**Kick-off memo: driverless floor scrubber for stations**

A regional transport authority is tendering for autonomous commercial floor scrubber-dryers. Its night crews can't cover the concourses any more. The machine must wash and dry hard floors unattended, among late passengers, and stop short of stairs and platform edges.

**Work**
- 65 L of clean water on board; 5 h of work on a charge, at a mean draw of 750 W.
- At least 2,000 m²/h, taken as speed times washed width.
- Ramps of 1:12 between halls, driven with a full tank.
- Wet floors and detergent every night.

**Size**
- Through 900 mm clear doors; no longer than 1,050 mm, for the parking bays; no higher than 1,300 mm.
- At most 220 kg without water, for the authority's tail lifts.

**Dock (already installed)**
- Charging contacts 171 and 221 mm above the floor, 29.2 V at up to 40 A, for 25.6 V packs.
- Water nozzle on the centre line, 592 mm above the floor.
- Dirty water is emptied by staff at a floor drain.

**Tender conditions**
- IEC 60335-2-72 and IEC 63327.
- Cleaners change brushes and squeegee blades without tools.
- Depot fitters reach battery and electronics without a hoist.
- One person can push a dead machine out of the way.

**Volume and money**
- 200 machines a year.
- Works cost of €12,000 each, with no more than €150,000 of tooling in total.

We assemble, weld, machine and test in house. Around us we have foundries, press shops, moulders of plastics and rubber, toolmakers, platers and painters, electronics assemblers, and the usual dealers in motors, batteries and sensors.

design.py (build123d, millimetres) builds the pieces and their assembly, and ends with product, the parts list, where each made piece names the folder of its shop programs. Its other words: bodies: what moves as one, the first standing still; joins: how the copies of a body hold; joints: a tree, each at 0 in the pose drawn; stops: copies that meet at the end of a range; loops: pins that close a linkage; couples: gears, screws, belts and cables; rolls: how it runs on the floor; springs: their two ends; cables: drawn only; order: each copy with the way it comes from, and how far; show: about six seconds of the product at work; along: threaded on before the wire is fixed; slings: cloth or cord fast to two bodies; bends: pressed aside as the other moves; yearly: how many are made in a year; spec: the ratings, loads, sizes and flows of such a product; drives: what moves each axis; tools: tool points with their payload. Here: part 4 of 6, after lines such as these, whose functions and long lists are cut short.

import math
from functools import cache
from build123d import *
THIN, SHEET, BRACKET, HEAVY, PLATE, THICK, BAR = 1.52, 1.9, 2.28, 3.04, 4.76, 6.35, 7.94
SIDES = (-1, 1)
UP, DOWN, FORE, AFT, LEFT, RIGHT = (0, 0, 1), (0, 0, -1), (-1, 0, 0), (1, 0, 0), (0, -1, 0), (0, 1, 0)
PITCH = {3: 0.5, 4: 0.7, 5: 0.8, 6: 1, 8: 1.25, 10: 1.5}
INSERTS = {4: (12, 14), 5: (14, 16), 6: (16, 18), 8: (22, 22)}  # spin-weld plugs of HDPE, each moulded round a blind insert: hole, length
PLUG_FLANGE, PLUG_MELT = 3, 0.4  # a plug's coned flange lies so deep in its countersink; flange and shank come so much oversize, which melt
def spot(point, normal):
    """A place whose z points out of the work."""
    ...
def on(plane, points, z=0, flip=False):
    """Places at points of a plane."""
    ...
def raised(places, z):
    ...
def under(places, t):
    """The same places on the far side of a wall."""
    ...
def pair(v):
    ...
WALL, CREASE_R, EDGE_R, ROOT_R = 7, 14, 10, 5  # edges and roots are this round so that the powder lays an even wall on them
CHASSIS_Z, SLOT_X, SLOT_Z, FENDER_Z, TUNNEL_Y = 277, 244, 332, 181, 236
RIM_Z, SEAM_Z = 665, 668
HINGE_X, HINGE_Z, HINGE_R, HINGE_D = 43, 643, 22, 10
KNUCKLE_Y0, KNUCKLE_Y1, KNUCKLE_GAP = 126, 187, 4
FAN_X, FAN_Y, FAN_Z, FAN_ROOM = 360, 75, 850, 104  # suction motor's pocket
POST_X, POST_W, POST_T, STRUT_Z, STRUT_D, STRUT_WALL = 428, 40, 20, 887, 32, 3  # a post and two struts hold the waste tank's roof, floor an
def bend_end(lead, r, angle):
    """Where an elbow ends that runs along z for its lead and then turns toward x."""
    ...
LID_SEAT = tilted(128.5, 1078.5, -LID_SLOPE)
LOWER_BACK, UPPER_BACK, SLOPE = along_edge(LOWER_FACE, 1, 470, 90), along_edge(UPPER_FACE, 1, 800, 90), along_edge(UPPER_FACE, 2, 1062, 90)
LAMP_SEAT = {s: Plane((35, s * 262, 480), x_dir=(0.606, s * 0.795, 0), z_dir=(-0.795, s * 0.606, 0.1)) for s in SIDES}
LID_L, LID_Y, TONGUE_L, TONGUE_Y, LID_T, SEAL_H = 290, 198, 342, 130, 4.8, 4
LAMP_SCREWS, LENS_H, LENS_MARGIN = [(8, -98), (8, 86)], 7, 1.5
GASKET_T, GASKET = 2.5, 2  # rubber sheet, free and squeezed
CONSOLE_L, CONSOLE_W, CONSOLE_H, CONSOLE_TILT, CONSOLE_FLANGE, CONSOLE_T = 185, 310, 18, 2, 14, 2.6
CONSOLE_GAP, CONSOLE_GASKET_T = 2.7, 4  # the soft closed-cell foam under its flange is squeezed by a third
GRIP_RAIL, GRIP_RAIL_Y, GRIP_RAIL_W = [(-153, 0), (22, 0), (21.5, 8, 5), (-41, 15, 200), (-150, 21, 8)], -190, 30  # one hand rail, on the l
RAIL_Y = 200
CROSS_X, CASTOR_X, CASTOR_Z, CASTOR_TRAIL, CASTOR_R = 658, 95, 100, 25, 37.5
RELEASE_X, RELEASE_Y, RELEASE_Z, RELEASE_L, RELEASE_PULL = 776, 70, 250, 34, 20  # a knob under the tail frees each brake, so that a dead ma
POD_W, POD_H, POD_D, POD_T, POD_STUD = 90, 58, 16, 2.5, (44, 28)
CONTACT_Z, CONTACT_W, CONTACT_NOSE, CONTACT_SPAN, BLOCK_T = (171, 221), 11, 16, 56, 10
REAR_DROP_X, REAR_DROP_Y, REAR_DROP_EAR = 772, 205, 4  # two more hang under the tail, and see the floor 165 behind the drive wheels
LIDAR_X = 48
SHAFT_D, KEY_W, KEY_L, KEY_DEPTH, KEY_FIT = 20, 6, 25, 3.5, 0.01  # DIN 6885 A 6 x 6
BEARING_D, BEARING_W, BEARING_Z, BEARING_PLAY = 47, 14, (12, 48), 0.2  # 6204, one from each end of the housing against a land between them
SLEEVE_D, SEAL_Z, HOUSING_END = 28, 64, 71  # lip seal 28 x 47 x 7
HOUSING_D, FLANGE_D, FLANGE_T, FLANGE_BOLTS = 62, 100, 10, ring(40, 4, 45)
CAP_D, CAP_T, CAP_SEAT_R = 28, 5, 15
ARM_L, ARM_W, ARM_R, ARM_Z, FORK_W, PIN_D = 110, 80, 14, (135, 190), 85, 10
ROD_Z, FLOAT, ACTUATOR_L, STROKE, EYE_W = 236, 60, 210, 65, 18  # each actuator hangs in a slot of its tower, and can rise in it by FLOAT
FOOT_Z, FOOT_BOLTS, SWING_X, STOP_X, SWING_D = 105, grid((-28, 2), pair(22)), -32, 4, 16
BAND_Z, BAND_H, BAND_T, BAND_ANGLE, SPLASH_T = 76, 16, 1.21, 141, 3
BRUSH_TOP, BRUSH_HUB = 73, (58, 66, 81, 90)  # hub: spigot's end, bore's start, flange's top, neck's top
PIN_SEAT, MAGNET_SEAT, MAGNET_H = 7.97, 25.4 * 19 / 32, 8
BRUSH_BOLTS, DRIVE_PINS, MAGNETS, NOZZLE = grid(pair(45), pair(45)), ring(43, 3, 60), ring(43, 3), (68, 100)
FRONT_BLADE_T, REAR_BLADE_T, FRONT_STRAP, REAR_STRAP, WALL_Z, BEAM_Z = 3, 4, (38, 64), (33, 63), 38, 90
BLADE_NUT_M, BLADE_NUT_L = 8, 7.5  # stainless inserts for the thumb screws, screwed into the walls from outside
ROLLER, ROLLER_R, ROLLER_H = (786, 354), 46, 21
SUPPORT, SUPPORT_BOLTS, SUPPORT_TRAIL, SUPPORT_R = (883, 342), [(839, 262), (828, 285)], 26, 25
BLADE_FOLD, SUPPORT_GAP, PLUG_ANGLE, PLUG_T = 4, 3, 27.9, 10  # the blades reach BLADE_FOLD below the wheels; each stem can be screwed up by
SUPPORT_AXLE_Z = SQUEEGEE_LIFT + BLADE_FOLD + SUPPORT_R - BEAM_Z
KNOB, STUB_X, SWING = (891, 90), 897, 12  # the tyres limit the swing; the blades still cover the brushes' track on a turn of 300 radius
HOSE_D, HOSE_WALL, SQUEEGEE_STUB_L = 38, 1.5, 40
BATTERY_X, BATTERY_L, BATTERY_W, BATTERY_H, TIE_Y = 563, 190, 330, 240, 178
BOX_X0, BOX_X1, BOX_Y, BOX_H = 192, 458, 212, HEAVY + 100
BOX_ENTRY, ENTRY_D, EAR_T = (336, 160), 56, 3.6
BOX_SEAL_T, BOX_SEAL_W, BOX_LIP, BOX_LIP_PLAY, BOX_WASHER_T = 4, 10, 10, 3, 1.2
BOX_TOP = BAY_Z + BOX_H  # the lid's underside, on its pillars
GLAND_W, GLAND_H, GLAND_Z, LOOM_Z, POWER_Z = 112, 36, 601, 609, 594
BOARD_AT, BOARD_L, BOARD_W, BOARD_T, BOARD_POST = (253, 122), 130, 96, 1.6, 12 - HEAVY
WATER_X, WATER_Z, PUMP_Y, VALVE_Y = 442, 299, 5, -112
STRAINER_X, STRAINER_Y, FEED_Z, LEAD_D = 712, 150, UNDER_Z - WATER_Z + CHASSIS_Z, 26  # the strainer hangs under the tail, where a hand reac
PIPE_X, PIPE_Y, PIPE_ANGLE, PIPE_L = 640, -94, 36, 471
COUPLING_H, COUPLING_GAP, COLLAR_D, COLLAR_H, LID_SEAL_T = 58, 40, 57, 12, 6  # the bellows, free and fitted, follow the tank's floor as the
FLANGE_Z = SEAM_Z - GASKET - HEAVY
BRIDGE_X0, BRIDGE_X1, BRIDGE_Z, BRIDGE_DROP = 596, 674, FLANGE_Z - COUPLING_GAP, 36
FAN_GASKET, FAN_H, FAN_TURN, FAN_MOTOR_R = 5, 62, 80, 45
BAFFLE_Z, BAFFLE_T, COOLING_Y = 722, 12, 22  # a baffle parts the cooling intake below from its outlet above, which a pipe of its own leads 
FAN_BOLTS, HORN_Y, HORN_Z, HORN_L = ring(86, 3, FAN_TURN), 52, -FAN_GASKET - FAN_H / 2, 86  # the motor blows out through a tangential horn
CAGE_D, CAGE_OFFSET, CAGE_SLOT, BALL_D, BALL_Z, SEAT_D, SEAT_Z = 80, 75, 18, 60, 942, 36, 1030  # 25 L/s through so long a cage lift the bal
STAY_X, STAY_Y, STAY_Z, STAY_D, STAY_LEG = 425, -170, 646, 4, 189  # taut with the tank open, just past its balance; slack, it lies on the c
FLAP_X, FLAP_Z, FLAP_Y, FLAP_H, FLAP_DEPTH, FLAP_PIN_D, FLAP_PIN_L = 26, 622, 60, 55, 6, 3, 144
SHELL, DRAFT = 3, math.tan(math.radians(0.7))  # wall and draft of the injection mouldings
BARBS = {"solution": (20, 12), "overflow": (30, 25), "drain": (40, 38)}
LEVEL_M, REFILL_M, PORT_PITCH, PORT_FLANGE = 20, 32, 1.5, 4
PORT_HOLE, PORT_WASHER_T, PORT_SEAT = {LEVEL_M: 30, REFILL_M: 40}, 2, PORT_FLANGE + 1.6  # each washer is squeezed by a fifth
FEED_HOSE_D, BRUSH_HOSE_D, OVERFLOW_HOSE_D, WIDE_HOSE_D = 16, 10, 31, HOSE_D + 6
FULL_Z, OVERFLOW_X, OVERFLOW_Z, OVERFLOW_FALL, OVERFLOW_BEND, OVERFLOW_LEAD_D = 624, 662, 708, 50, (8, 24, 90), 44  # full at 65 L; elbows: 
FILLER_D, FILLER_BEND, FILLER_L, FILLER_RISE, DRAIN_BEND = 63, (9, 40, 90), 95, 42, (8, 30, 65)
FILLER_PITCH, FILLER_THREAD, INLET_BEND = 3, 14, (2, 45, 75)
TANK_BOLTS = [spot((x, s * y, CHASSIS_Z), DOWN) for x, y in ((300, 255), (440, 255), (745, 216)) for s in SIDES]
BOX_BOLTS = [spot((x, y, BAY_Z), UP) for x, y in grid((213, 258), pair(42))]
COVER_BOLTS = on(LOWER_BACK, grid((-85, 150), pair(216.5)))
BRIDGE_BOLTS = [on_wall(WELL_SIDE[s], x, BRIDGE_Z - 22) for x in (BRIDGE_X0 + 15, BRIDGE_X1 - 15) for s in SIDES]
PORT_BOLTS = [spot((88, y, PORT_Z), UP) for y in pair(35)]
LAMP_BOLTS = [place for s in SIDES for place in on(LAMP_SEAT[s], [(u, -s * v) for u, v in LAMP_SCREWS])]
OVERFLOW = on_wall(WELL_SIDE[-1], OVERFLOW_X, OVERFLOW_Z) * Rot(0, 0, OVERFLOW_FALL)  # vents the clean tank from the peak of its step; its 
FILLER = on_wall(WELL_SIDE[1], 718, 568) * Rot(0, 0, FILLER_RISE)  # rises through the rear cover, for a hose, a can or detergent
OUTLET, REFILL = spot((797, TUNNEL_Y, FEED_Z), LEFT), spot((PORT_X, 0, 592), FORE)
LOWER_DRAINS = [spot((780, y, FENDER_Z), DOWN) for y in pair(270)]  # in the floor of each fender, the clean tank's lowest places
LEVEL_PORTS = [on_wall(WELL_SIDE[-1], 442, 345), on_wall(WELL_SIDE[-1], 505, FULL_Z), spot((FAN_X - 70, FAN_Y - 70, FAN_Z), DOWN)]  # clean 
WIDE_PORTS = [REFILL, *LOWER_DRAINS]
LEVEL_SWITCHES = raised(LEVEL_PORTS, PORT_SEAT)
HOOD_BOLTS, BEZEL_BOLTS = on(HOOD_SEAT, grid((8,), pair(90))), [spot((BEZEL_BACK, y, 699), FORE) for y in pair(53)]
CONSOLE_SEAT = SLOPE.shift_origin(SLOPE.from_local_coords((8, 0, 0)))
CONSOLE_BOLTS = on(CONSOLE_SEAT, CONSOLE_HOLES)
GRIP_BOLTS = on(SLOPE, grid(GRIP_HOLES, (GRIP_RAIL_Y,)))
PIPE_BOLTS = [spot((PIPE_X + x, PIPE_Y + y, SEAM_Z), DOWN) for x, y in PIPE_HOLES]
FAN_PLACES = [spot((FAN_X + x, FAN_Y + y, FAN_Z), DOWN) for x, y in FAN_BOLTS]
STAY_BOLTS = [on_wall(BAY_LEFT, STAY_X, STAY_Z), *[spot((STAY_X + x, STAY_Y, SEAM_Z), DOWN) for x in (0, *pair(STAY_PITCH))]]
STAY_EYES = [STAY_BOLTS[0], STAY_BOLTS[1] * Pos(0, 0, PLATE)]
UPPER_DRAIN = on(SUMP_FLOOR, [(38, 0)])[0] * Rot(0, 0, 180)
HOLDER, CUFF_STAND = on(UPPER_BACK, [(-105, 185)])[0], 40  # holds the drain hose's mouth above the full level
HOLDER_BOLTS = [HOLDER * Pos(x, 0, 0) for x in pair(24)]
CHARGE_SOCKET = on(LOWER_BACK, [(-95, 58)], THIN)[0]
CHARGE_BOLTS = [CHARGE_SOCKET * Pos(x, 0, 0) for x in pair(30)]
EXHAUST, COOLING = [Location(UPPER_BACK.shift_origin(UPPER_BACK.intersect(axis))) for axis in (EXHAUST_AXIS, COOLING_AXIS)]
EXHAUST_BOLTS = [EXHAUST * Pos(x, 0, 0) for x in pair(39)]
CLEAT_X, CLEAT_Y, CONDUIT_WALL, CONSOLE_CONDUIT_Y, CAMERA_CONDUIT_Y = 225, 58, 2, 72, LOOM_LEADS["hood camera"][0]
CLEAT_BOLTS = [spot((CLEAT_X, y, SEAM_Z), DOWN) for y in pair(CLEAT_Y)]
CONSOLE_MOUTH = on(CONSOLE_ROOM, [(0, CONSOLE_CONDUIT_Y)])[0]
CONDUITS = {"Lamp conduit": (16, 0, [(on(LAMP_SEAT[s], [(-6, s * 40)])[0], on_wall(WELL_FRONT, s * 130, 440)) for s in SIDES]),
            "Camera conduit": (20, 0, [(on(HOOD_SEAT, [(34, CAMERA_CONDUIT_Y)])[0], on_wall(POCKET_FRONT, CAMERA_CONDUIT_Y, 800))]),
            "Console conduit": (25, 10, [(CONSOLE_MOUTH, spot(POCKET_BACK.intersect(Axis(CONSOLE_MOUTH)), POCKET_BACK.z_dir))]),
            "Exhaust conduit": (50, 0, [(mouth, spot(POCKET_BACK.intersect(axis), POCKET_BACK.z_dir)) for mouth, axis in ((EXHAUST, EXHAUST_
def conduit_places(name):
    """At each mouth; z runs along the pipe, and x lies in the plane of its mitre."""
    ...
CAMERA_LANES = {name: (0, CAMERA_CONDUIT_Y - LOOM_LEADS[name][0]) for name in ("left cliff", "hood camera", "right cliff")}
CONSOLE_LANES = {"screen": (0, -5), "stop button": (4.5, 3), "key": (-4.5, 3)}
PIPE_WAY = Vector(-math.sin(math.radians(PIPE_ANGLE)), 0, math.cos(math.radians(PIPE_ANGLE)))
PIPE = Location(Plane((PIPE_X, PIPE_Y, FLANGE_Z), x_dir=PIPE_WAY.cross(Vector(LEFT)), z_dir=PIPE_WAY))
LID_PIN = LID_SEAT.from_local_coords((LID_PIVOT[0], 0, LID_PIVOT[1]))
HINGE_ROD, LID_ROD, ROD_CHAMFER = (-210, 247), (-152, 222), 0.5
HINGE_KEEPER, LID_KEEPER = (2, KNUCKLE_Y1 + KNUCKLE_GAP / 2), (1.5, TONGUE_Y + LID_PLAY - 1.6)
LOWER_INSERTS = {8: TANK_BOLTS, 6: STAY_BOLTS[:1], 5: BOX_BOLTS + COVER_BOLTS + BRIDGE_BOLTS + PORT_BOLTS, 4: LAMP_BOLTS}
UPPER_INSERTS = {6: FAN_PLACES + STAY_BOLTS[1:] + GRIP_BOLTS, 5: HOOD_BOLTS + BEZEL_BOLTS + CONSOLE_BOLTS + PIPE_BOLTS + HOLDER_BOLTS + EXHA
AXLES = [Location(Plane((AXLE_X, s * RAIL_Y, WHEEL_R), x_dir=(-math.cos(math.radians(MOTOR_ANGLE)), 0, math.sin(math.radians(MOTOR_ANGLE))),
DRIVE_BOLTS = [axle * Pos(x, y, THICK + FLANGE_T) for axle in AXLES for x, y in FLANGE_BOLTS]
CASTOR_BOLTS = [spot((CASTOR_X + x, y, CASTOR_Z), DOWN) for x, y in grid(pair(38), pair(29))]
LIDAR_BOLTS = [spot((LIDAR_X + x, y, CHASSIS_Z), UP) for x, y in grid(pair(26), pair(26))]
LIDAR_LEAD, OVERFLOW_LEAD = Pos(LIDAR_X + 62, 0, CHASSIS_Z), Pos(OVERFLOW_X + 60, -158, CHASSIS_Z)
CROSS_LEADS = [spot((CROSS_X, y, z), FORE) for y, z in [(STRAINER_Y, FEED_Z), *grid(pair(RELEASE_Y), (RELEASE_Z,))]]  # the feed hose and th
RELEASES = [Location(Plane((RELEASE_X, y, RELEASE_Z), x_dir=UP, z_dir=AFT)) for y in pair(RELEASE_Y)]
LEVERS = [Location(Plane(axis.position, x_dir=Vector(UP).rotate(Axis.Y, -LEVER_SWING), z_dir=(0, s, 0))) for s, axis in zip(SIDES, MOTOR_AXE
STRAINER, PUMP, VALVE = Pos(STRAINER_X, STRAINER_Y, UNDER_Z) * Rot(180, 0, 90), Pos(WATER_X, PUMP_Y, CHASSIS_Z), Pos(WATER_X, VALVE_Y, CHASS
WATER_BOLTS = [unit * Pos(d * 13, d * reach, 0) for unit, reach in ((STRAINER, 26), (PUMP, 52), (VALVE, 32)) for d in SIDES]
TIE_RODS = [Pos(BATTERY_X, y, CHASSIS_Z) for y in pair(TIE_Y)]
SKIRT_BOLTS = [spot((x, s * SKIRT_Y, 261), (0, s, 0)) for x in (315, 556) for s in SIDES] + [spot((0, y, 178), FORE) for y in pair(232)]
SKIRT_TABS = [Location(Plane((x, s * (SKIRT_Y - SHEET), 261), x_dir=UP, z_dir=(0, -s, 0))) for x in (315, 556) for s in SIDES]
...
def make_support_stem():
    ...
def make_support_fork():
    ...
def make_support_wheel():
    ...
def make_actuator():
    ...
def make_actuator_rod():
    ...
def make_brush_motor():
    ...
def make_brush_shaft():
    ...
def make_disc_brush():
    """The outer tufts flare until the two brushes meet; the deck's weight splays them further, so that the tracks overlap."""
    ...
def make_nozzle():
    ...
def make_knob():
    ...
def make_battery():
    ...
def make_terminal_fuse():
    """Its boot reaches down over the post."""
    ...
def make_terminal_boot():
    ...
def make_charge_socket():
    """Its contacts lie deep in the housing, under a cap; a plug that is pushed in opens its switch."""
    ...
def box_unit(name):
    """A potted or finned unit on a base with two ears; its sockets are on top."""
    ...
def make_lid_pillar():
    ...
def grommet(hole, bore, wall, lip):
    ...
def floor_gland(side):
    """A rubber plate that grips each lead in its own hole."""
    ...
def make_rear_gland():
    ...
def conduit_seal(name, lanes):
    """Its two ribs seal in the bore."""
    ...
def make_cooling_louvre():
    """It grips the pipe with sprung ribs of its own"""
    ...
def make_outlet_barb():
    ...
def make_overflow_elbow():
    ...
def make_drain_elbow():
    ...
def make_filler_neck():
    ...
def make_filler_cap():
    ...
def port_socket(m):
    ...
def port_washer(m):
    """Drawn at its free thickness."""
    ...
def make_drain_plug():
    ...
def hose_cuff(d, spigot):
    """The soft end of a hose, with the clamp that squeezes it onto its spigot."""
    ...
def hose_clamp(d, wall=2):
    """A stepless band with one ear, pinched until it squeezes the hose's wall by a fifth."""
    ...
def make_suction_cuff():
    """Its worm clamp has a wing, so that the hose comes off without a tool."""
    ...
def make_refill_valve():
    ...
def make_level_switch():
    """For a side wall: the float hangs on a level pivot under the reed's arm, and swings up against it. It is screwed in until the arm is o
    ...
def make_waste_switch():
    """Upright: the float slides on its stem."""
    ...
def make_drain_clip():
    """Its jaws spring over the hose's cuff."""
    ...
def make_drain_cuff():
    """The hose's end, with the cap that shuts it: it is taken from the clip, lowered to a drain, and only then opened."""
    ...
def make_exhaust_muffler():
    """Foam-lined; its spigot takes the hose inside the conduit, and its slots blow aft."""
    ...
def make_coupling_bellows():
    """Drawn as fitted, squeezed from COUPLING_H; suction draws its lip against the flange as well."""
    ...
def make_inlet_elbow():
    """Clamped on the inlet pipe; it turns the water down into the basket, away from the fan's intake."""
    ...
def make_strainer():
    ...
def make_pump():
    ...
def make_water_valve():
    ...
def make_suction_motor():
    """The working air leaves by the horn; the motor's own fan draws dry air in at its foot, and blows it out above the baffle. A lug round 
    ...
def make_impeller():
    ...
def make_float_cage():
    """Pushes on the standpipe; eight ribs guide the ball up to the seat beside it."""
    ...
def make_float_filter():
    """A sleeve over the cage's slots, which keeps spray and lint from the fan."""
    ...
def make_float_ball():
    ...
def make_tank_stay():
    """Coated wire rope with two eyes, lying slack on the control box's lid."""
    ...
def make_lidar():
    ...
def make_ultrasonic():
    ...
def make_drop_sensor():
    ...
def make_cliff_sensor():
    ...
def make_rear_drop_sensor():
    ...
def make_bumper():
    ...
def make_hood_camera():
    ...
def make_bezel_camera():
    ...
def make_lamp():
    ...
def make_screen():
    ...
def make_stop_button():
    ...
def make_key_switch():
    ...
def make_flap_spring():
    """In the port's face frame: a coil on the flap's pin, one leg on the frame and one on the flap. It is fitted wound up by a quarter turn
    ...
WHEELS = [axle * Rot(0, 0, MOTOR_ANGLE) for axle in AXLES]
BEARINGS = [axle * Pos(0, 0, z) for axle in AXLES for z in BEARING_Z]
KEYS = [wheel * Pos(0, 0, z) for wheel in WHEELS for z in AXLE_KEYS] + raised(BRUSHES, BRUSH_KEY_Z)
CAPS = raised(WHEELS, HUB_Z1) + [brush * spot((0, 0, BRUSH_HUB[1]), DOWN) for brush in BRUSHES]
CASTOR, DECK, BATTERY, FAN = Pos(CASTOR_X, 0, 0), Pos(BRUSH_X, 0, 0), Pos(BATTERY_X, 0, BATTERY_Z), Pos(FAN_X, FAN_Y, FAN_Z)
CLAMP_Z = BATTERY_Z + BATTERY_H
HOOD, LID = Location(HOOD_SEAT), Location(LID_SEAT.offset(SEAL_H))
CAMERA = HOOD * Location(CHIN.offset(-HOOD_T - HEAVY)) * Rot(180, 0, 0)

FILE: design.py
CONSOLE, BRIDGE_STUB = Location(CONSOLE_SEAT.offset(CONSOLE_GAP)), BRIDGE_PORT * Rot(0, 180, 0) * Location((0, 0, 0), PIPE.orientation)
LAMPS = [Location(LAMP_SEAT[s]) for s in SIDES]
SUPPORT_AXLES = [support * Pos(SUPPORT_TRAIL, 0, SUPPORT_AXLE_Z) * Rot(90, 0, 0) for support in SUPPORTS]
CASTOR_AXLE = CASTOR * Pos(CASTOR_TRAIL, 0, CASTOR_R) * Rot(90, 0, 0)
STUDS = raised(POD_STUDS + PANEL_STUDS, -SHEET) + raised(COVER_STUDS, -THIN)
STUD_NUTS = raised(POD_STUDS, POD_T) + raised(PANEL_STUDS, SHEET) + raised(BLOCK_STUDS, GUIDE_L) + raised(COVER_STUDS, POD_T)
CLIPS = raised(LIFT_PINS, -PIN_GRIP - 1.15)
HINGE_AXIS, LID_AXIS = Location(Plane((HINGE_X, 0, HINGE_Z), x_dir=AFT, z_dir=RIGHT)), Location(Plane(LID_PIN, x_dir=UP, z_dir=RIGHT))
# Where a hose ends on its barb; z runs out along the hose
HOSE_ENDS = raised([OUTLET], 8) + [unit * spot((0, y, WATER_Z - CHASSIS_Z), (0, y, 0)) for unit, y in ((STRAINER, -20), (STRAINER, 20), (PUMP, 42), (PUMP, -42), (VALVE, 28))]
BRUSH_HOSE_ENDS = [VALVE * spot((0, y, -6), DOWN) for y in (12, -12)] + raised(NOZZLES, 6)
SUCTION_ENDS = [BRIDGE_STUB * Pos(0, 0, STUB_L - 25), Pos(STUB_X, 0, BEAM_Z + 12)]
STRUTS = [spot((POST_X, s * POST_T / 2, STRUT_Z), (0, s, 0)) for s in SIDES]
CAMERA_SEAL, CONSOLE_SEAL = conduit_places("Camera conduit")[0] * Pos(0, 0, 18), CONSOLE_MOUTH * Pos(0, 0, -14)
OVERFLOW_END, DRAIN_END, HORN_END = OVERFLOW * bend_end(*OVERFLOW_BEND) * Pos(0, 0, 8), UPPER_DRAIN * bend_end(*DRAIN_BEND) * Pos(0, 0, 10), FAN * spot((HORN_L - 17, HORN_Y, HORN_Z), AFT)
FILLER_MOUTH, CUFF = FILLER * bend_end(*FILLER_BEND) * Pos(0, 0, FILLER_L), HOLDER * spot((0, 0, CUFF_STAND), FORE)
INLET_ELBOW = Location(Plane((PIPE * Pos(0, 0, PIPE_L)).position, x_dir=PIPE_WAY.cross(Vector(RIGHT)), z_dir=PIPE_WAY))
CLIFF_SENSORS, EAR_PLACES = [CAMERA * Pos(x, -y, 0) for x, y in CLIFF_POINTS], [CAMERA * Pos(x, -y, 0) for x, y in EAR_HOLES]
BLADE_NUTS = raised([FRONT_ARC * p for p in FRONT_PLACES] + [REAR_ARC * p for p in REAR_PLACES], -0.3)
POSTS = [BATTERY * Pos(-55, y, BATTERY_H + 10) for y in (110, -110)]
INSERT_PLACES = {m: LOWER_INSERTS.get(m, []) + UPPER_INSERTS.get(m, []) for m in INSERTS}
# name: standard, size, length, places
SCREWS = {
    "Tank bolt": ("ISO4762", 8, 16, raised(TANK_BOLTS, PLATE)),
    "Drive bolt": ("ISO4762", 8, 30, DRIVE_BOLTS),
    "Castor bolt": ("ISO4762", 8, 20, raised(CASTOR_BOLTS, 4)),
    "Motor bolt": ("ISO4762", 8, 25, [DECK * Pos(x, y, FOOT_Z + 10) for x, y in DECK_TAPS[:8]]),
    "Foot bolt": ("ISO4762", 8, 20, [DECK * Pos(x, y, FOOT_Z + THICK) for x, y in DECK_TAPS[8:]]),
    "Roller screw": ("ISO7380", 8, 40, raised(ROLLERS, ROLLER_H + 1.6)),
    "Knob bolt": ("ISO4762", 8, 30, under(KNOBS, BAR)),
    "Stop bolt": ("ISO4762", 8, 30, under([SWING_STOP], STOP_L)),
    "Fan screw": ("ISO4762", 6, 80, raised(FAN_PLACES, FAN_GASKET + FAN_H + HEAVY)),
    "Grip screw": ("ISO7380", 6, 16, raised(GRIP_BOLTS, SHELL + 1.6)),
    "Support screw": ("ISO7380", 6, 16, raised(SUPPORT_PLACES, BAR)),
    "Guard screw": ("ISO7380", 6, 12, raised(GUARD_BOLTS, PLATE)),
    "Stay screw": ("ISO7380", 6, 16, raised(STAY_EYES, 2) + raised(STAY_BOLTS[2:], PLATE)),
    "Skirt screw": ("ISO7380", 5, 8, SKIRT_BOLTS),
    "Band screw": ("ISO7380", 5, 12, [DECK * p for p in raised(DECK_RIM_TAPS, SPLASH_T + BAND_T)]),
    "Front strap screw": ("DIN653", 5, 16, [FRONT_ARC * p for p in raised(FRONT_PLACES, FRONT_BLADE_T + THIN + 0.06)]),
    "Rear strap screw": ("DIN653", 5, 16, [REAR_ARC * p for p in raised(REAR_PLACES, REAR_BLADE_T + THIN)]),
    "Box screw": ("ISO7380", 5, 12, raised(BOX_BOLTS, HEAVY)),
    "Cover screw": ("ISO7380", 5, 12, raised(COVER_BOLTS, THIN)),
    "Bridge screw": ("ISO7380", 5, 12, raised(BRIDGE_BOLTS, HEAVY)),
    "Port screw": ("ISO7380", 5, 12, raised(PORT_BOLTS, SHELL + 0.18)),
    "Bracket screw": ("ISO7380", 5, 12, raised(HOOD_BOLTS, HEAVY)),
    "Bezel screw": ("ISO7380", 5, 12, raised(BEZEL_BOLTS, SHELL)),
    "Console screw": ("ISO7380", 5, 12, raised(CONSOLE_BOLTS, CONSOLE_GAP + CONSOLE_T)),
    "Flange screw": ("ISO7380", 5, 16, raised(PIPE_BOLTS, SEAM_Z - FLANGE_Z)),
    "Drain clip screw": ("ISO7380", 5, 12, raised(HOLDER_BOLTS, 4)),
    "Muffler screw": ("ISO7380", 5, 12, raised(EXHAUST_BOLTS, 4)),
    "Socket screw": ("ISO7380", 5, 10, raised(CHARGE_BOLTS, 4)),
    "Cleat screw": ("ISO7380", 5, 10, raised(CLEAT_BOLTS, THIN)),
    "Lens screw": ("ISO7380", 4, 16, raised(LAMP_BOLTS, GASKET + LENS_H)),
    "Lidar screw": ("ISO4762", 4, 10, raised(LIDAR_BOLTS, 5)),
    "Water screw": ("ISO4762", 4, 8, raised(WATER_BOLTS, 3)),
    "Contact screw": ("ISO7380", 4, 8, raised(CONTACT_BOLTS, THIN)),
    "Bumper screw": ("ISO7380", 4, 8, BUMPER_BOLTS),
    "Drop screw": ("ISO4762", 4, 8, [sensor * Pos(x, 0, 3) for sensor in DROP_SENSORS for x in pair(26)] + raised(REAR_DROP_BOLTS, REAR_DROP_EAR)),
    "Box lid screw": ("ISO7380", 4, 8, raised(PILLARS, BOX_H - HEAVY + SHEET + BOX_WASHER_T)),
    "Hood screw": ("ISO7380", 4, 8, [HOOD * p for p in on(CHIN, CHIN_HOLES)]),
    "Board screw": ("ISO4762", 3, 6, raised(BOARD_POSTS, BOARD_POST + BOARD_T)),
}


def copies_at(places, piece):
    return [place * piece for place in places]


def screws(name):
    standard, d, length, places = SCREWS[name]
    return copies_at(places, {"ISO4762": cap_screw, "ISO7380": button_screw, "DIN653": thumb_screw}[standard](d, length))


if __name__ == "__main__":
    assembly = Compound(children=[
        make_chassis_plate(),  # Chassis plate-1
        *copies_at([Pos(0, -RAIL_Y - THICK, 0), Pos(0, RAIL_Y, 0)], make_rail()),  # Rail
        make_castor_bridge(),  # Castor bridge-1
        make_cross_plate(),  # Cross plate-1
        *copies_at(LIFTS, make_arm_bracket()),  # Arm bracket
        *copies_at(ACTUATORS, make_lift_tower()),  # Lift tower
        *copies_at(SKIRT_TABS, make_skirt_tab()),  # Skirt tab
        *copies_at(NOSE_TABS, make_nose_tab()),  # Nose tab
        *copies_at(RELEASES, make_release_tab()),  # Release tab
        *copies_at(raised(RELEASES, THICK), make_brake_release()),  # Brake release
        *copies_at(raised(RELEASES, THICK), make_release_knob()),  # Release knob
        *copies_at(under(RELEASES, 0), nut(10)),  # Release nut
        Pos(BATTERY_X, 0, CHASSIS_Z) * make_battery_tray(),  # Battery tray-1
        CASTOR * make_castor_plate(),  # Castor plate-1
        CASTOR * make_castor_fork(),  # Castor fork-1
        CASTOR_AXLE * make_castor_wheel(),  # Castor wheel-1
        *copies_at(under(CASTOR_BOLTS, THICK), lock_nut(8)),  # Castor nut
        *copies_at(AXLES, make_gearmotor()),  # Drive gearmotor
        *copies_at(WHEELS, make_gear_output()),  # Drive output
        *copies_at(LEVERS, make_brake_lever()),  # Brake lever
        *copies_at(AXLES, make_bearing_housing()),  # Bearing housing
        *copies_at(BEARINGS, lathe(oblong(14.4, BEARING_D / 2, 0, BEARING_W))),  # Bearing outer ring
        *copies_at(BEARINGS, lathe(oblong(SHAFT_D / 2, 14.3, 0, BEARING_W))),  # Bearing inner ring
        *copies_at(AXLES, lathe(oblong(SLEEVE_D / 2 - 0.1, BEARING_D / 2, SEAL_Z, HOUSING_END))),  # Lip seal
        *copies_at(WHEELS, make_axle()),  # Axle
        *copies_at(raised(WHEELS, BEARING_Z[0]), make_circlip()),  # Circlip
        *copies_at(WHEELS, make_seal_sleeve()),  # Seal sleeve
        *copies_at(WHEELS, make_rim()),  # Rim
        *copies_at(WHEELS, make_tyre()),  # Tyre
        *copies_at(KEYS, make_key()),  # Key
        *copies_at(CAPS, make_end_cap()),  # End cap
        *copies_at(raised(CAPS, CAP_T + 1), make_end_screw()),  # End screw
        *copies_at([lift * Pos(0, 0, z) for lift in LIFTS for z in ARM_Z], make_lift_arm()),  # Lift arm
        *copies_at(ARM_BUSHES, make_arm_bush()),  # Arm bush
        *copies_at(CARRIERS, make_carrier()),  # Carrier
        *copies_at(LIFT_PINS, make_lift_pin()),  # Lift pin
        *copies_at(CLIPS, make_clip()),  # Clip
        *copies_at(SPACERS, make_pin_spacer()),  # Pin spacer
        *copies_at(ACTUATORS, make_actuator()),  # Actuator
        *copies_at(raised(ACTUATORS, -ACTUATOR_L), make_actuator_rod()),  # Actuator rod
        DECK * make_brush_deck(),  # Brush deck-1
        *copies_at(BRUSHES, make_splash_skirt()),  # Splash skirt
        *copies_at(BRUSHES, make_skirt_band()),  # Skirt band
        *copies_at(BRUSHES, make_brush_motor()),  # Brush motor
        *copies_at(BRUSHES, make_brush_shaft()),  # Brush shaft
        *copies_at(BRUSHES, make_brush_hub()),  # Brush hub
        *copies_at([b * Pos(x, y, BRUSH_HUB[2] - 20) for b in BRUSHES for x, y in DRIVE_PINS], plain_rod(8, 20)),  # Drive pin
        *copies_at([b * Pos(x, y, BRUSH_TOP) for b in BRUSHES for x, y in MAGNETS], lathe(oblong(0, 7.5, 0, MAGNET_H))),  # Magnet
        *copies_at(BRUSHES, make_disc_brush()),  # Disc brush
        *copies_at(NOZZLES, make_nozzle()),  # Nozzle
        SWING_AXIS * make_swing_pin(),  # Swing pin-1
        SWING_AXIS * make_swing_bush(),  # Swing bush-1
        SWING_AXIS * make_swing_plate(),  # Swing plate-1
        SWING_AXIS * make_thrust_washer(),  # Thrust washer-1
        SWING_AXIS * make_swing_washer(),  # Swing washer-1
        SWING_AXIS * spot((0, 0, SWING_LOW - SWING_WASHER_T), DOWN) * lock_nut(10),  # Swing nut-1
        SWING_STOP * make_stop_sleeve(),  # Stop sleeve-1
        SWING_STOP * Pos(0, 0, THICK) * lock_nut(8),  # Stop nut-1
        make_squeegee_beam(),  # Squeegee beam-1
        FRONT_ARC * make_front_wall(),  # Front wall-1
        REAR_ARC * make_rear_wall(),  # Rear wall-1
        Pos(STUB_X, 0, BEAM_Z) * make_squeegee_stub(),  # Squeegee stub-1
        FRONT_ARC * make_front_blade(),  # Front blade-1
        REAR_ARC * make_rear_blade(),  # Rear blade-1
        FRONT_ARC * make_front_strap(),  # Front strap-1
        REAR_ARC * make_rear_strap(),  # Rear strap-1
        *copies_at(BLADE_NUTS, make_blade_nut()),  # Blade nut
        *copies_at(raised(KNOBS, BAR), make_knob()),  # Hand knob
        *copies_at(ROLLERS, make_roller_bush()),  # Roller bush
        *copies_at(ROLLERS, make_wall_roller()),  # Wall roller
        *copies_at(raised(ROLLERS, ROLLER_H), lathe(oblong(4.2, 8, 0, 1.6))),  # Roller washer
        *copies_at(under(ROLLERS, BAR), lock_nut(8)),  # Roller nut
        *copies_at(END_PLUGS, make_end_plug()),  # End plug
        *copies_at([SUPPORTS[0] * Pos(0, 0, BAR) * Rot(180, 0, 0), SUPPORTS[1]], make_support_arm()),  # Support arm
        *copies_at(SUPPORTS, make_support_stem()),  # Support stem
        *copies_at(SUPPORTS, make_support_fork()),  # Support fork
        *copies_at(SUPPORT_AXLES, make_support_wheel()),  # Support wheel
        *copies_at(raised(SUPPORTS, BAR), nut(8)),  # Support nut
        make_skirt(),  # Skirt-1
        make_front_panel(),  # Front panel-1
        *copies_at(PODS, make_sensor_pod()),  # Sensor pod
        *copies_at(PODS, make_ultrasonic()),  # Ultrasonic sensor
        *copies_at(STUDS, stud(10)),  # Stud
        *copies_at(raised(BLOCK_STUDS, -SHEET), stud(45)),  # Block stud
        *copies_at(STUD_NUTS, lock_nut(4)),  # Stud nut
        make_contact_block(),  # Contact block-1
        *copies_at(BLOCK_STUDS, make_block_guide()),  # Block guide
        *copies_at(raised(BLOCK_STUDS, BLOCK_T), make_block_spring()),  # Block spring

        *copies_at(CONTACT_BOLTS, lathe(oblong(2, 2.5, -8, 0))),  # Contact insert
        *copies_at([Pos(0, 0, z) for z in CONTACT_Z], make_contact_bar()),  # Contact bar
        make_bumper(),  # Bumper-1
        *copies_at(GUARDS, make_corner_guard()),  # Corner guard
        *copies_at(DROP_SENSORS, make_drop_sensor()),  # Drop sensor
        *copies_at(REAR_DROP_SENSORS, make_rear_drop_sensor()),  # Rear drop sensor
        Pos(LIDAR_X, 0, CHASSIS_Z) * make_lidar(),  # Lidar-1
        STRAINER * make_strainer(),  # Strainer-1
        PUMP * make_pump(),  # Pump-1
        VALVE * make_water_valve(),  # Water valve-1
        *copies_at(HOSE_ENDS, hose_clamp(FEED_HOSE_D)),  # Hose clamp
        *copies_at(BRUSH_HOSE_ENDS, hose_clamp(BRUSH_HOSE_D, 1)),  # Brush hose clamp
        *copies_at(SUCTION_ENDS, make_suction_cuff()),  # Suction cuff
        OVERFLOW_END * hose_cuff(OVERFLOW_HOSE_D, BARBS["overflow"][1]),  # Overflow cuff-1
        *copies_at([DRAIN_END, HORN_END], hose_cuff(WIDE_HOSE_D, HOSE_D)),  # Hose cuff
        BATTERY * make_battery(),  # Battery-1
        POSTS[0] * make_terminal_fuse(),  # Main fuse-1
        POSTS[1] * make_terminal_boot(),  # Terminal boot-1
        Pos(BATTERY_X, 0, CLAMP_Z) * make_battery_clamp(),  # Battery clamp-1
        *copies_at(raised(TIE_RODS, 264), lathe(oblong(0, 4, -280, 0))),  # Tie rod
        *copies_at(raised(TIE_RODS, CLAMP_Z + BRACKET - CHASSIS_Z) + TIE_RODS + under(TIE_RODS, PLATE), lock_nut(8)),  # Tie nut
        make_lower_tank(),  # Lower tank-1
        make_upper_tank(),  # Upper tank-1
        Pos(POST_X, 0, POST_FOOT) * make_tank_post(),  # Tank post-1
        *copies_at(STRUTS, make_tank_strut()),  # Tank strut
        *copies_at(INSERT_PLACES[4], insert(4)),  # Insert M4
        *copies_at(INSERT_PLACES[5], insert(5)),  # Insert M5
        *copies_at(INSERT_PLACES[6], insert(6)),  # Insert M6
        *copies_at(INSERT_PLACES[8], insert(8)),  # Insert M8
        *copies_at(conduit_places("Lamp conduit"), make_lamp_conduit()),  # Lamp conduit
        *copies_at(conduit_places("Camera conduit"), make_camera_conduit()),  # Camera conduit
        *copies_at(conduit_places("Console conduit"), make_console_conduit()),  # Console conduit
        *copies_at(conduit_places("Exhaust conduit"), make_exhaust_conduit()),  # Exhaust conduit
        EXHAUST * make_exhaust_muffler(),  # Exhaust muffler-1
        COOLING * make_cooling_louvre(),  # Cooling louvre-1
        CAMERA_SEAL * conduit_seal("Camera conduit", CAMERA_LANES),  # Camera seal-1
        CONSOLE_SEAL * conduit_seal("Console conduit", CONSOLE_LANES),  # Console seal-1
        Pos(CLEAT_X, 0, SEAM_Z - THIN) * make_cable_cleat(),  # Cable cleat-1
        OUTLET * make_outlet_barb(),  # Outlet barb-1
        OVERFLOW * make_overflow_elbow(),  # Overflow elbow-1
        FILLER * make_filler_neck(),  # Filler neck-1
        FILLER_MOUTH * make_filler_cap(),  # Filler cap-1
        UPPER_DRAIN * make_drain_elbow(),  # Drain elbow-1
        HOLDER * make_drain_clip(),  # Drain clip-1
        CUFF * make_drain_cuff(),  # Drain cuff-1
        *copies_at(WIDE_PORTS, port_socket(REFILL_M)),  # Port socket
        *copies_at(WIDE_PORTS, port_washer(REFILL_M)),  # Port washer
        *copies_at(LEVEL_PORTS, port_socket(LEVEL_M)),  # Switch socket
        *copies_at(LEVEL_PORTS, port_washer(LEVEL_M)),  # Switch washer
        REFILL * Pos(0, 0, PORT_SEAT) * make_refill_valve(),  # Refill valve-1
        *copies_at(raised(LOWER_DRAINS, PORT_SEAT), make_drain_plug()),  # Drain plug
        *copies_at(LEVEL_SWITCHES[:2], make_level_switch()),  # Level switch
        LEVEL_SWITCHES[2] * make_waste_switch(),  # Waste switch-1
        make_port_frame(),  # Port frame-1
        Location(PORT_FRONT) * make_port_flap(),  # Port flap-1
        spot((FLAP_X, -FLAP_PIN_L / 2, FLAP_Z), RIGHT) * make_flap_pin(),  # Flap pin-1
        Location(PORT_FRONT) * make_flap_spring(),  # Flap spring-1
        *copies_at([LAMPS[0] * Pos(0, 0, GASKET - GASKET_T), LAMPS[1] * Pos(0, 0, GASKET) * Rot(180, 0, 0)], make_lens_gasket()),  # Lens gasket
        *copies_at([LAMPS[0] * Pos(0, 0, GASKET), LAMPS[1] * Pos(-10, 0, GASKET) * Rot(0, 0, 180)], make_lamp()),  # Lamp
        LAMPS[0] * Pos(0, 0, GASKET) * make_left_lens(),  # Left lens-1
        LAMPS[1] * Pos(0, 0, GASKET) * make_right_lens(),  # Right lens-1
        Location(LOWER_BACK) * make_rear_cover(),  # Rear cover-1
        *copies_at(under(CHARGE_BOLTS, THIN), clinch_nut(5)),  # Clinch nut
        CHARGE_SOCKET * make_charge_socket(),  # Charge socket-1
        make_hose_bridge(),  # Hose bridge-1
        BRIDGE_STUB * make_bridge_stub(),  # Bridge stub-1
        Pos(PIPE_X, PIPE_Y, BRIDGE_Z) * make_bridge_collar(),  # Bridge collar-1
        Pos(PIPE_X, PIPE_Y, BRIDGE_Z) * make_coupling_bellows(),  # Coupling bellows-1
        make_tank_stay(),  # Tank stay-1
        Pos(STAY_X, STAY_Y, SEAM_Z) * make_stay_plate(),  # Stay plate-1
        HINGE_AXIS * Pos(0, 0, HINGE_ROD[0]) * make_hinge_rod(),  # Hinge rod-1
        HINGE_AXIS * spot((0, 0, HINGE_KEEPER[1]), AFT) * spring_pin(HINGE_KEEPER[0], 16),  # Hinge keeper-1
        *copies_at([spot((HINGE_X, s * KNUCKLE_Y0, HINGE_Z), (0, s, 0)) for s in SIDES], make_knuckle_bush()),  # Knuckle bush
        *copies_at([LIDAR_LEAD, *CROSS_LEADS], grommet(LEAD_D, 18, PLATE, 2)),  # Plate grommet
        OVERFLOW_LEAD * grommet(OVERFLOW_LEAD_D, 36, PLATE, 2),  # Overflow grommet-1
        make_control_box(),  # Control box-1
        make_box_lid(),  # Box lid-1
        *copies_at([Pos(0, -BOX_Y, 0), Pos(0, BOX_Y - HEAVY, 0)], make_box_end()),  # Box end
        Pos(0, 0, BOX_TOP) * make_box_gasket(),  # Box gasket-1
        *copies_at(raised(PILLARS, BOX_H - HEAVY + SHEET), lathe(oblong(2.05, 4.5, 0, BOX_WASHER_T))),  # Box washer
        BOX_GLANDS[0] * floor_gland(-1),  # Left gland-1
        BOX_GLANDS[1] * floor_gland(1),  # Right gland-1
        BOX_GLANDS[2] * make_rear_gland(),  # Rear gland-1
        *copies_at(raised(UNIT_BOLTS + PILLARS, -HEAVY), stud(12)),  # Unit stud
        *copies_at(raised(UNIT_BOLTS, EAR_T), lock_nut(4)),  # Unit nut
        *copies_at(PILLARS, make_lid_pillar()),  # Lid pillar
        *copies_at(raised(BOARD_POSTS, -HEAVY), lathe(oblong(1.5, 2.1, 0, 12))),  # Board post
        BOARD * make_control_board(),  # Control board-1
        UNIT_AT["computer"] * box_unit("computer"),  # Computer-1
        UNIT_AT["converter"] * box_unit("converter"),  # Converter-1
        UNIT_AT["traction"] * box_unit("traction"),  # Traction driver-1
        UNIT_AT["brush"] * box_unit("brush"),  # Brush driver-1
        UNIT_AT["suction"] * box_unit("suction"),  # Suction driver-1
        UNIT_AT["fuses"] * box_unit("fuses"),  # Fuse block-1
        *copies_at([UNIT_AT["contactor"], UNIT_AT["second contactor"]], box_unit("contactor")),  # Contactor
        UNIT_AT["charge"] * box_unit("charge"),  # Charge diode-1
        HOOD * make_camera_bracket(),  # Camera bracket-1
        CAMERA * make_hood_camera(),  # Hood camera-1
        *copies_at(CLIFF_SENSORS, make_cliff_sensor()),  # Cliff sensor
        *copies_at(raised(EAR_PLACES, -HEAVY), stud(12)),  # Camera stud
        *copies_at(raised(EAR_PLACES, CAMERA_EAR), lock_nut(4)),  # Camera nut
        *copies_at([CAMERA * Pos(x, y, 0) for x, y in CHIN_HOLES], clinch_nut(4)),  # Hood nut
        HOOD * make_hood(),  # Hood-1
        HOOD * make_hood_gasket(),  # Hood gasket-1
        make_bezel(),  # Bezel-1
        Pos(0, 0, BEZEL_BOLTS[0].position.Z) * make_bezel_camera(),  # Front camera-1
        CONSOLE * make_console(),  # Console-1
        CONSOLE * Pos(0, 0, -CONSOLE_GASKET_T) * make_console_gasket(),  # Console gasket-1
        CONSOLE * on(CONSOLE_FACE, [SCREEN])[0] * make_screen(),  # Screen-1
        CONSOLE * on(CONSOLE_FACE, [STOP_BUTTON], BUTTON_SEAT)[0] * make_stop_button(),  # Stop button-1
        CONSOLE * on(CONSOLE_FACE, [KEY_SWITCH], BUTTON_SEAT)[0] * make_key_switch(),  # Key switch-1
        Location(SLOPE) * Pos(0, GRIP_RAIL_Y, 0) * make_grip(),  # Grip-1
        *copies_at(raised(GRIP_BOLTS, SHELL), lathe(oblong(3.2, 6, 0, 1.6))),  # Grip washer
        PIPE * make_inlet_pipe(),  # Inlet pipe-1
        INLET_ELBOW * make_inlet_elbow(),  # Inlet elbow-1
        Pos(PIPE_X, PIPE_Y, FLANGE_Z) * make_pipe_flange(),  # Pipe flange-1
        Pos(PIPE_X, PIPE_Y, SEAM_Z - GASKET) * make_flange_gasket(),  # Flange gasket-1
        Location(LID_SEAT) * make_debris_basket(),  # Debris basket-1
        Pos(FAN_X, FAN_Y, 0) * make_standpipe(),  # Standpipe-1
        Pos(FAN_X, FAN_Y, 0) * make_float_cage(),  # Float cage-1
        Pos(FAN_X, FAN_Y - CAGE_OFFSET, 0) * make_float_filter(),  # Float filter-1
        Pos(FAN_X, FAN_Y - CAGE_OFFSET, BALL_Z) * make_float_ball(),  # Float ball-1
        FAN * make_fan_gasket(),  # Fan gasket-1
        FAN * make_suction_motor(),  # Suction motor-1
        FAN * make_impeller(),  # Impeller-1
        FAN * Pos(0, 0, -FAN_GASKET - FAN_H) * make_fan_clamp(),  # Fan clamp-1
        *copies_at(FAN_PLACES, make_fan_spacer()),  # Fan spacer
        Pos(0, 0, BAFFLE_Z) * make_fan_baffle(),  # Fan baffle-1
        LID * make_lid(),  # Lid-1
        LID * make_lid_frame(),  # Lid frame-1
        LID * make_lid_seal(),  # Lid seal-1
        *copies_at([spot((LID_PIN.X, s * (TONGUE_Y - 0.3), LID_PIN.Z), (0, s, 0)) for s in SIDES], lathe(oblong(3.15, 6, 0, 3))),  # Lid spacer
        LID_AXIS * Pos(0, 0, LID_ROD[0]) * make_lid_rod(),  # Lid rod-1
        LID_AXIS * spot((0, 0, LID_KEEPER[1]), AFT) * spring_pin(LID_KEEPER[0], 10),  # Lid keeper-1
        *screws("Tank bolt"),  # Tank bolt
        *screws("Drive bolt"),  # Drive bolt
        *screws("Castor bolt"),  # Castor bolt
        *screws("Motor bolt"),  # Motor bolt
        *screws("Foot bolt"),  # Foot bolt
        *screws("Roller screw"),  # Roller screw
        *screws("Knob bolt"),  # Knob bolt
        *screws("Stop bolt"),  # Stop bolt
        *screws("Fan screw"),  # Fan screw
        *screws("Grip screw"),  # Grip screw
        *screws("Support screw"),  # Support screw
        *screws("Guard screw"),  # Guard screw
        *screws("Stay screw"),  # Stay screw
        *screws("Skirt screw"),  # Skirt screw
        *screws("Band screw"),  # Band screw
        *screws("Front strap screw"),  # Front strap screw
        *screws("Rear strap screw"),  # Rear strap screw
        *screws("Box screw"),  # Box screw
        *screws("Cover screw"),  # Cover screw
        *screws("Bridge screw"),  # Bridge screw
        *screws("Port screw"),  # Port screw
        *screws("Bracket screw"),  # Bracket screw
        *screws("Bezel screw"),  # Bezel screw
        *screws("Console screw"),  # Console screw
        *screws("Flange screw"),  # Flange screw
        *screws("Drain clip screw"),  # Drain clip screw
        *screws("Muffler screw"),  # Muffler screw
        *screws("Socket screw"),  # Socket screw
        *screws("Cleat screw"),  # Cleat screw
        *screws("Lens screw"),  # Lens screw
        *screws("Lidar screw"),  # Lidar screw
        *screws("Water screw"),  # Water screw
        *screws("Contact screw"),  # Contact screw
        *screws("Bumper screw"),  # Bumper screw
        *screws("Drop screw"),  # Drop screw
        *screws("Box lid screw"),  # Box lid screw
        *screws("Hood screw"),  # Hood screw
        *screws("Board screw"),  # Board screw
    ])


# ---- Product
def each(name, *numbers):
    return [f"{name}-{k}" for k in numbers]


def first(name, last, start=1):
    return each(name, *range(start, last + 1))


def one(*names):
    return [f"{name}-1" for name in names]


def set_of(*names):
    return [copy for name in names for copy in first(name, len(SCREWS[name][3]))]


def xyz(v):
    return [round(c, 3) for c in v]


def made(material, finish, *names, **more):
    return {name: {"folder": name.lower().replace(" ", "_"), "material": material, "finish": finish, **more} for name in names}


def bought(what, finish, material, grams=None, threads=(), **more):
    return {"bought": what, "finish": finish, "material": material, **({"grams": grams} if grams else {}), **({"threads": list(threads)} if threads else {}), **more}


def thread(d, start, end, male=False):
    return {"male": male, "d": d, "pitch": PITCH[d], "from": xyz(start), "to": xyz(end)}


def port_thread(d, male=True):
    return [{"male": male, "d": d, "pitch": PORT_PITCH, "from": [0, 0, 0 if male else PORT_FLANGE], "to": [0, 0, -WALL - PORT_SEAT * male]}]


def filler_thread(mouth, male):
    return [{"male": male, "d": FILLER_D, "pitch": FILLER_PITCH, "from": xyz(mouth.position), "to": xyz((mouth * Pos(0, 0, -FILLER_THREAD)).position)}]


def put(names, way, travel, **more):
    return {"put": [names] if isinstance(names, str) else list(names), "from": xyz(way), "travel": travel, **more}


def led(names, *path):
    return {"put": [names] if isinstance(names, str) else list(names), "path": [xyz(move) for move in path]}


def out_of(place, sign=1):
    return Plane(place).z_dir * sign


def put_each(names, places, travel, sign=1):
    return [put(name, out_of(place, sign), travel) for name, place in zip(names, places)]


def drive_in(name, start=1, last=None):
    _, _, length, places = SCREWS[name]
    return put_each(first(name, last or len(places), start), places[start - 1:], length + 4)


def group(name, base, *steps):
    return {"group": name, "steps": [{"put": [base] if isinstance(base, str) else base}, *steps]}


def hinge(name, on_body, place, axis=None, **more):
    return {"name": name, "type": "hinge", "on": on_body, "moves": name, "at": xyz(place.position), "axis": xyz(axis or out_of(place)), **more}


BLUE, ORANGE, FRAME_PAINT, BLACK, STEEL, STAINLESS, ALUMINIUM = "#5aa2f8 plastic", "#f57a48 plastic", "#4a4a4c paint", "#26262a plastic", "mild steel S235", "stainless steel 304", "aluminium 5052-H32"
GEARMOTOR = "geared motor 24 V 250 W, brushless, 30:1, hollow shaft, with encoder, and spring brake with hand release and release switch"
BRUSH_DRIVE, ACTUATOR, FAN_MOTOR = "geared motor 24 V 300 W, 14:1, 220 rpm, sealed", "linear actuator 24 V 1000 N, 65 stroke, self-locking, end switches", "suction motor 24 V 400 W, two-stage bypass, tangential discharge 38"
CASTOR_UNIT, SUPPORT_UNIT, FLOAT_UNIT = "swivel plate castor 75, polyurethane, 200 kg", "swivel stem castor 50, M8 x 25", "float shut-off cage with ball, 50 pipe"
RELEASE_UNIT = "pull wire 3 with its eye and twist-lock T-knob, M10 sleeve, 20 travel"
pieces = {
    **made("HDPE", BLUE, "Lower tank", "Upper tank"),
    **made("ABS", "#8c8a88 plastic", "Lid", "Lid frame"), **made("ABS", ORANGE, "Hood"), **made("ABS", "#303032 plastic", "Console"),
    **made("ABS", ORANGE, "Bezel", "Port frame", "Port flap"), **made("ABS", BLACK, "Sensor pod", "Grip"), **made("PC", "#e8e4e0 plastic", "Left lens", "Right lens"),
    **made(STEEL, FRAME_PAINT, "Chassis plate", "Rail", "Castor bridge", "Cross plate", "Arm bracket", "Lift tower", "Skirt tab", "Nose tab", "Release tab", "Battery tray", "Rear cover"),
    **made(STEEL, "#3c3c3e paint", "Front panel"), **made(STEEL, "#e8404a paint", "Skirt band"),
    **made(STEEL, "zinc steel", "Lift arm", "Carrier", "Swing plate", "Battery clamp", "Camera bracket", "Fan clamp"),
    **made(STAINLESS, "stainless steel", "Skirt", "Corner guard", "Hose bridge", "Bridge stub", "Bridge collar", "Inlet pipe", "Pipe flange", "Debris basket", "Front strap", "Rear strap", "Hinge rod", "Lid rod", "Flap pin", "Cable cleat", "Stay plate"),
    **made("stainless steel 420", "stainless steel", "Lift pin"), **made("stainless steel 303", "stainless steel", "Swing pin", "Swing washer", "Stop sleeve", "Seal sleeve", "End cap", "Roller bush", "Block guide"),
    **made("steel C45", "blackened steel", "Axle"), **made("stainless spring steel 301", "stainless steel", "Block spring"),
    **made(ALUMINIUM, "#3a3a3c paint", "Squeegee beam", "Front wall", "Rear wall", "Support arm"), **made("aluminium 6063-T6", "#3a3a3c paint", "Squeegee stub"), **made(ALUMINIUM, "#1e1e20 paint", "Control box", "Box end", "Box lid"),
    **made("aluminium 6063-T6", "aluminium", "Fan spacer"), **made("aluminium 6061-T6", "aluminium", "Bearing housing", "Brush hub"), **made("aluminium A356", "aluminium", "Rim"), **made("aluminium A356", "#1e1e20 paint", "Brush deck"),
    **made("acetal (POM)", "white plastic", "Arm bush", "Pin spacer", "Swing bush", "Thrust washer"), **made("acetal (POM)", "#48484a plastic", "Wall roller", "Contact block"),
    **made("phosphor bronze", "nickel", "Contact bar"), **made("HDPE", "black plastic", "Standpipe", "Tank post", "Tank strut", *CONDUITS), **made("HDPE", "white plastic", "Knuckle bush"),
    **made("rubber NR", "#78787a rubber", "Splash skirt"), **made("rubber NR", "#c0282e rubber", "Front blade", "Rear blade"), **made("rubber EPDM", "black rubber", "Lens gasket", "Flange gasket", "Fan gasket"),
    **made("foam", "black foam", "Lid seal", "End plug", "Box gasket", "Hood gasket", "Console gasket", "Fan baffle"),
    **{name: {"bought": f"{standard} M{d}x{length}", "finish": "stainless steel"} for name, (standard, d, length, _) in SCREWS.items() if standard != "DIN653"},
    **{name: bought(f"knurled thumb screw DIN 653 M{d} x {length}", "stainless steel", "stainless steel", threads=[thread(d, (0, 0, 0), (0, 0, -length), True)]) for name, (standard, d, length, _) in SCREWS.items() if standard == "DIN653"},
    **{name: {"bought": what, "finish": "stainless steel"} for name, what in {
        "End screw": "ISO10642 M8x20", "Swing nut": "ISO7040 M10", "Support nut": "ISO4032 M8", "Release nut": "ISO4032 M10", **dict.fromkeys(("Tie nut", "Castor nut", "Roller nut", "Stop nut"), "ISO7040 M8"),
        **dict.fromkeys(("Stud nut", "Unit nut", "Camera nut"), "ISO10511 M4"), "Tie rod": "ROD M8x280", "Stud": "STUD M4x10", "Block stud": "STUD M4x45", "Unit stud": "STUD M4x12", "Camera stud": "STUD M4x12",
        "Board post": "STANDOFF M3x12", "Roller washer": "ISO7089 M8", "Clip": "DIN6799 8", "Grip washer": "ISO7089 M6", "Clinch nut": "CLINCH M5", "Hood nut": "CLINCH M4", "Drive pin": "ISO2338 8x20"}.items()},
    **{name: {"bought": what} for name, what in {"Magnet": "MAGNET 15x8", "Contact insert": "INSERT M4x8", "Bearing outer ring": "BEARING 6204", "Bearing inner ring": "BEARING 6204"}.items()},
    **{f"Insert M{m}": bought(f"spin-weld plug of HDPE with a coned flange and driver pockets, {PLUG_MELT} oversize, moulded round a blind stainless insert M{m}", BLUE, "HDPE", threads=[thread(m, (0, 0, 0), (0, 0, 3 - length))]) for m, (_, length) in INSERTS.items()},
    "Control board": {"folder": "control_board", "material": "FR4"},
    "Blade nut": bought(f"thread insert M5 in M{BLADE_NUT_M} x {BLADE_NUT_L}, stainless", "stainless steel", "stainless steel", threads=[thread(m, (0, 0, 0), (0, 0, -BLADE_NUT_L), m > 5) for m in (5, BLADE_NUT_M)]),
    "Key": bought("parallel key DIN 6885 A 6x6x25", "steel", "steel"),
    "Hinge keeper": bought("spring pin ISO 8752 2 x 16", "stainless steel", "stainless steel"), "Lid keeper": bought("spring pin ISO 8752 1.5 x 10", "stainless steel", "stainless steel"),
    "Lip seal": bought("shaft seal 28x47x7 NBR", "black rubber", "rubber NBR", 14), "Circlip": bought("retaining ring DIN 471 20 x 1.2", "blackened steel", "spring steel"),
    "Tyre": bought("solid rubber tyre 250 x 70", "#3c3c3e rubber", "rubber NR", 2600),
    "Drive gearmotor": bought(GEARMOTOR, "#2c2c30 paint", "aluminium", 6780, [thread(8, (x, y, 0), (x, y, -16)) for x, y in FLANGE_BOLTS]),
    "Drive output": bought(GEARMOTOR, "steel", "steel", 200), "Brake lever": bought(GEARMOTOR, "zinc steel", "steel", 70),
    "Brake release": bought(RELEASE_UNIT, "zinc steel", "steel", threads=[thread(10, (0, 0, 0), (0, 0, -RELEASE_L), True)]), "Release knob": bought(RELEASE_UNIT, "yellow plastic", "steel and PA6", 25),
    "Castor plate": bought(CASTOR_UNIT, "zinc steel", "steel", 380), "Castor fork": bought(CASTOR_UNIT, "#3a3a3c paint", "steel", 300), "Castor wheel": bought(CASTOR_UNIT, BLACK, "polyurethane", 220),
    "Support stem": bought(SUPPORT_UNIT, "zinc steel", "steel", 40, [thread(8, (0, 0, -SUPPORT_GAP), (0, 0, 25 - SUPPORT_GAP), True)]), "Support fork": bought(SUPPORT_UNIT, "zinc steel", "steel", 50), "Support wheel": bought(SUPPORT_UNIT, "#58585a plastic", "polyurethane", 35),
    "Actuator": bought(ACTUATOR, "#9a9a9e paint", "aluminium", 980), "Actuator rod": bought(ACTUATOR, "chrome", "steel", 190),
    "Brush motor": bought(BRUSH_DRIVE, "#2c2c30 paint", "steel", 6650), "Brush shaft": bought(BRUSH_DRIVE, "steel", "steel", 330, [thread(8, (0, 0, BRUSH_HUB[1] + 0.5), (0, 0, BRUSH_HUB[1] + 20))]),

    "Disc brush": bought("disc brush 10 inch, flared nylon tufts, steel centre plate", "#b8b8b0 plastic", "steel and PP", 950),
    "Nozzle": bought("hose barb 8, M10", "brass", "brass", 20, [thread(10, (0, 0, 0), (0, 0, -10), True)]),
    "Hand knob": bought("star knob 46 with brass M8 bush", BLACK, "PA6", 40, [thread(8, (0, 0, 0), (0, 0, 17))]),
    "Bumper": bought("safety edge 28 x 16 on its aluminium rail, two-channel", "#303032 rubber", "aluminium and EPDM", 650, [thread(4, (p * Pos(0, 0, -SHEET)).position, (p * Pos(0, 0, -SHEET - 8)).position) for p in BUMPER_BOLTS]),
    "Ultrasonic sensor": bought("ultrasonic range sensor 12 V, RS-485, IP67, two contacts that are shut while its near field is clear", "#18181a plastic", "ABS", 35),
    "Drop sensor": bought("infrared drop sensor 12 V, two contacts that are shut while it sees the floor", BLACK, "ABS", 25),
    "Rear drop sensor": bought("time-of-flight switch 12 V, 0.5 m, IP67, two contacts that are shut while it sees the floor", BLACK, "ABS", 20),
    "Cliff sensor": bought("multi-zone time-of-flight switch 12 V, 2 m, 45 degrees wide, 20 ms, two contacts that are shut while every zone sees the floor", BLACK, "ABS", 20),
    "Lidar": bought("2D lidar 12 V 3 W, 270 degrees, Ethernet", "#1c1c1e plastic", "PC", 190),
    "Hood camera": bought("depth camera 5 V 3 W, USB, with ears", "#202428 plastic", "aluminium", 90), "Front camera": bought("depth camera 5 V 3 W, USB", "#4a5054 plastic", "aluminium", 95),
    "Lamp": bought("LED strip module 24 V 2 W", "white plastic", "aluminium", 10),
    "Screen": bought("8 inch touchscreen 12 V 5 W, IP65 front, gasket tape", "#101014 plastic", "aluminium and glass", 520),
    "Stop button": bought("emergency stop switch 22 mm, two NC contacts, with its clamp nut", "red plastic", "PA6", 60), "Key switch": bought("key switch 22 mm 24 V 10 A, with its clamp nut", "chrome", "zinc", 60),
    "Hose clamp": bought("ear clamp 16", "stainless steel", "stainless steel"), "Overflow cuff": bought("hose cuff 25 with its ear clamp", "black rubber", "rubber EPDM"), "Hose cuff": bought("hose cuff 38 with its ear clamp", "black rubber", "rubber EPDM"),
    "Brush hose clamp": bought("ear clamp 10", "stainless steel", "stainless steel"), "Suction cuff": bought("hose cuff 38 with its winged worm clamp", "black rubber", "rubber EPDM"),
    "Strainer": bought("in-line strainer with shut-off cock, 12 hose", "grey plastic", "PP", 110), "Pump": bought("diaphragm metering pump 24 V 15 W, 1.5 L/min", BLACK, "PP", 480), "Water valve": bought("solenoid valve 24 V 6 W, twin outlet", BLACK, "PA6", 210),
    "Outlet barb": bought("spin-weld tank fitting with 12 hose barb", "grey plastic", "HDPE"), "Overflow elbow": bought("weld-in tank elbow for 25 hose", "grey plastic", "HDPE"), "Drain elbow": bought("weld-in tank elbow for 38 hose", "grey plastic", "HDPE"),
    "Filler neck": bought("weld-in filler elbow 63 with screw neck", BLACK, "HDPE", threads=filler_thread(bend_end(*FILLER_BEND) * Pos(0, 0, FILLER_L), True)),
    "Filler cap": bought("screw cap 63 with its liner", BLACK, "PP", threads=filler_thread(Location(), False)),
    **{f"{use} socket": bought(f"spin-weld socket M{m}x1.5", BLACK, "HDPE", threads=port_thread(m, False)) for use, m in (("Port", REFILL_M), ("Switch", LEVEL_M))},
    **{f"{use} washer": bought(f"flat sealing washer {m} x {m + 10} x {PORT_WASHER_T}", "black rubber", "rubber EPDM") for use, m in (("Port", REFILL_M), ("Switch", LEVEL_M))},
    "Drain plug": bought("screw plug M32x1.5", BLACK, "PP", threads=port_thread(REFILL_M)),
    "Drain clip": bought("spring pipe clip 50", BLACK, "PP"), "Drain cuff": bought("drain hose cuff 38 with tethered cap", "black rubber", "TPE"),
    "Exhaust muffler": bought("vent muffler for 38 hose, foam-lined", BLACK, "PP"), "Inlet elbow": bought("hose elbow 38, 75 degrees, with its ear clamp", "black rubber", "rubber EPDM"),
    "Coupling bellows": bought(f"bellows suction cup 84, {COUPLING_H} high, for a {COLLAR_D} collar", "black rubber", "rubber EPDM"), "Float filter": bought("open-cell filter sleeve for an 80 float cage", "black foam", "foam"),
    "Refill valve": bought("dock refill valve M32x1.5, self-closing", "grey plastic", "POM", 45, port_thread(REFILL_M)),
    "Level switch": bought("side-mount level switch M20x1.5 with a hinged float, 24 V", "white plastic", "PP", 20, port_thread(LEVEL_M)),
    "Waste switch": bought("upright level switch M20x1.5 with a float on its stem, 24 V", "white plastic", "PP", 20, port_thread(LEVEL_M)),
    "Lid spacer": bought("spacer 6.3 x 12 x 3", "white plastic", "PA6"),
    **{f"{side} gland": bought(f"multi-cable entry plate {size}, IP65, pierced for each lead", "black rubber", "rubber EPDM") for side, size in (("Left", ENTRY_D), ("Right", ENTRY_D), ("Rear", f"{GLAND_W} x {GLAND_H}"))},
    **{f"{use} seal": bought(f"three-lead sealing insert for a {CONDUITS[f'{use} conduit'][0]} conduit", "black rubber", "rubber EPDM") for use in ("Camera", "Console")},
    "Box washer": bought("sealing washer M4", "white plastic", "PA6"), "Cooling louvre": bought("push-in louvre vent for a 46 bore", BLACK, "PP"),
    "Plate grommet": bought("open grommet 26", "black rubber", "rubber EPDM"), "Overflow grommet": bought("open grommet 44", "black rubber", "rubber EPDM"),
    "Battery": bought("LiFePO4 battery 25.6 V 150 Ah with protection, thermistor and CAN; a charger wakes it from cut-off", "#2a3038 plastic", "steel", 35000, [thread(8, (-55, 110, BATTERY_H + 10), (-55, 110, BATTERY_H - 2))]),
    "Main fuse": bought("terminal fuse 100 A, M8, with insulating boot", "red plastic", "PA6", 70, [thread(8, (0, 0, 0), (0, 0, -10), True)]), "Terminal boot": bought("battery terminal boot 22", "black rubber", "rubber EPDM"),
    "Charge socket": bought("two-pole charging socket 50 A, panel mounted, with cap and a switch that the plug opens", "#8a8a8c plastic", "PC", 70), "Charge diode": bought("ideal-diode module, two inputs, 60 V 60 A, on its heat sink", "#30343a paint", "aluminium", 180),
    "Computer": bought("fanless navigation computer 12 V 25 W with IMU and radio", "#30343a paint", "aluminium", 900), "Converter": bought("DC-DC converter 24 V to 12 V 100 W", "aluminium", "aluminium", 220),
    "Traction driver": bought("two-channel brushless driver 24 V 2 x 30 A, CAN, brake outputs, inputs for torque off and for forward and reverse permit", "#30343a paint", "aluminium", 600), "Brush driver": bought("two-channel motor driver 24 V 2 x 30 A, CAN", "#30343a paint", "aluminium", 420),
    "Suction driver": bought("motor driver 24 V 30 A, CAN", "#30343a paint", "aluminium", 200), "Fuse block": bought("fuse block 100 A, split in a live and two switched sections, with negative bus", BLACK, "PA6", 190), "Contactor": bought("sealed contactor 24 V 100 A with mirror contact", BLACK, "PA6", 260),
    "Lid pillar": bought("hexagon pillar M4 x 100, female at both ends", "nickel", "brass", threads=[thread(4, (0, 0, 0), (0, 0, 12)), thread(4, (0, 0, BOX_H - HEAVY), (0, 0, BOX_H - HEAVY - 12))]),
    "Suction motor": bought(FAN_MOTOR, "zinc steel", "steel", 1700), "Impeller": bought(FAN_MOTOR, "aluminium", "aluminium", 700),
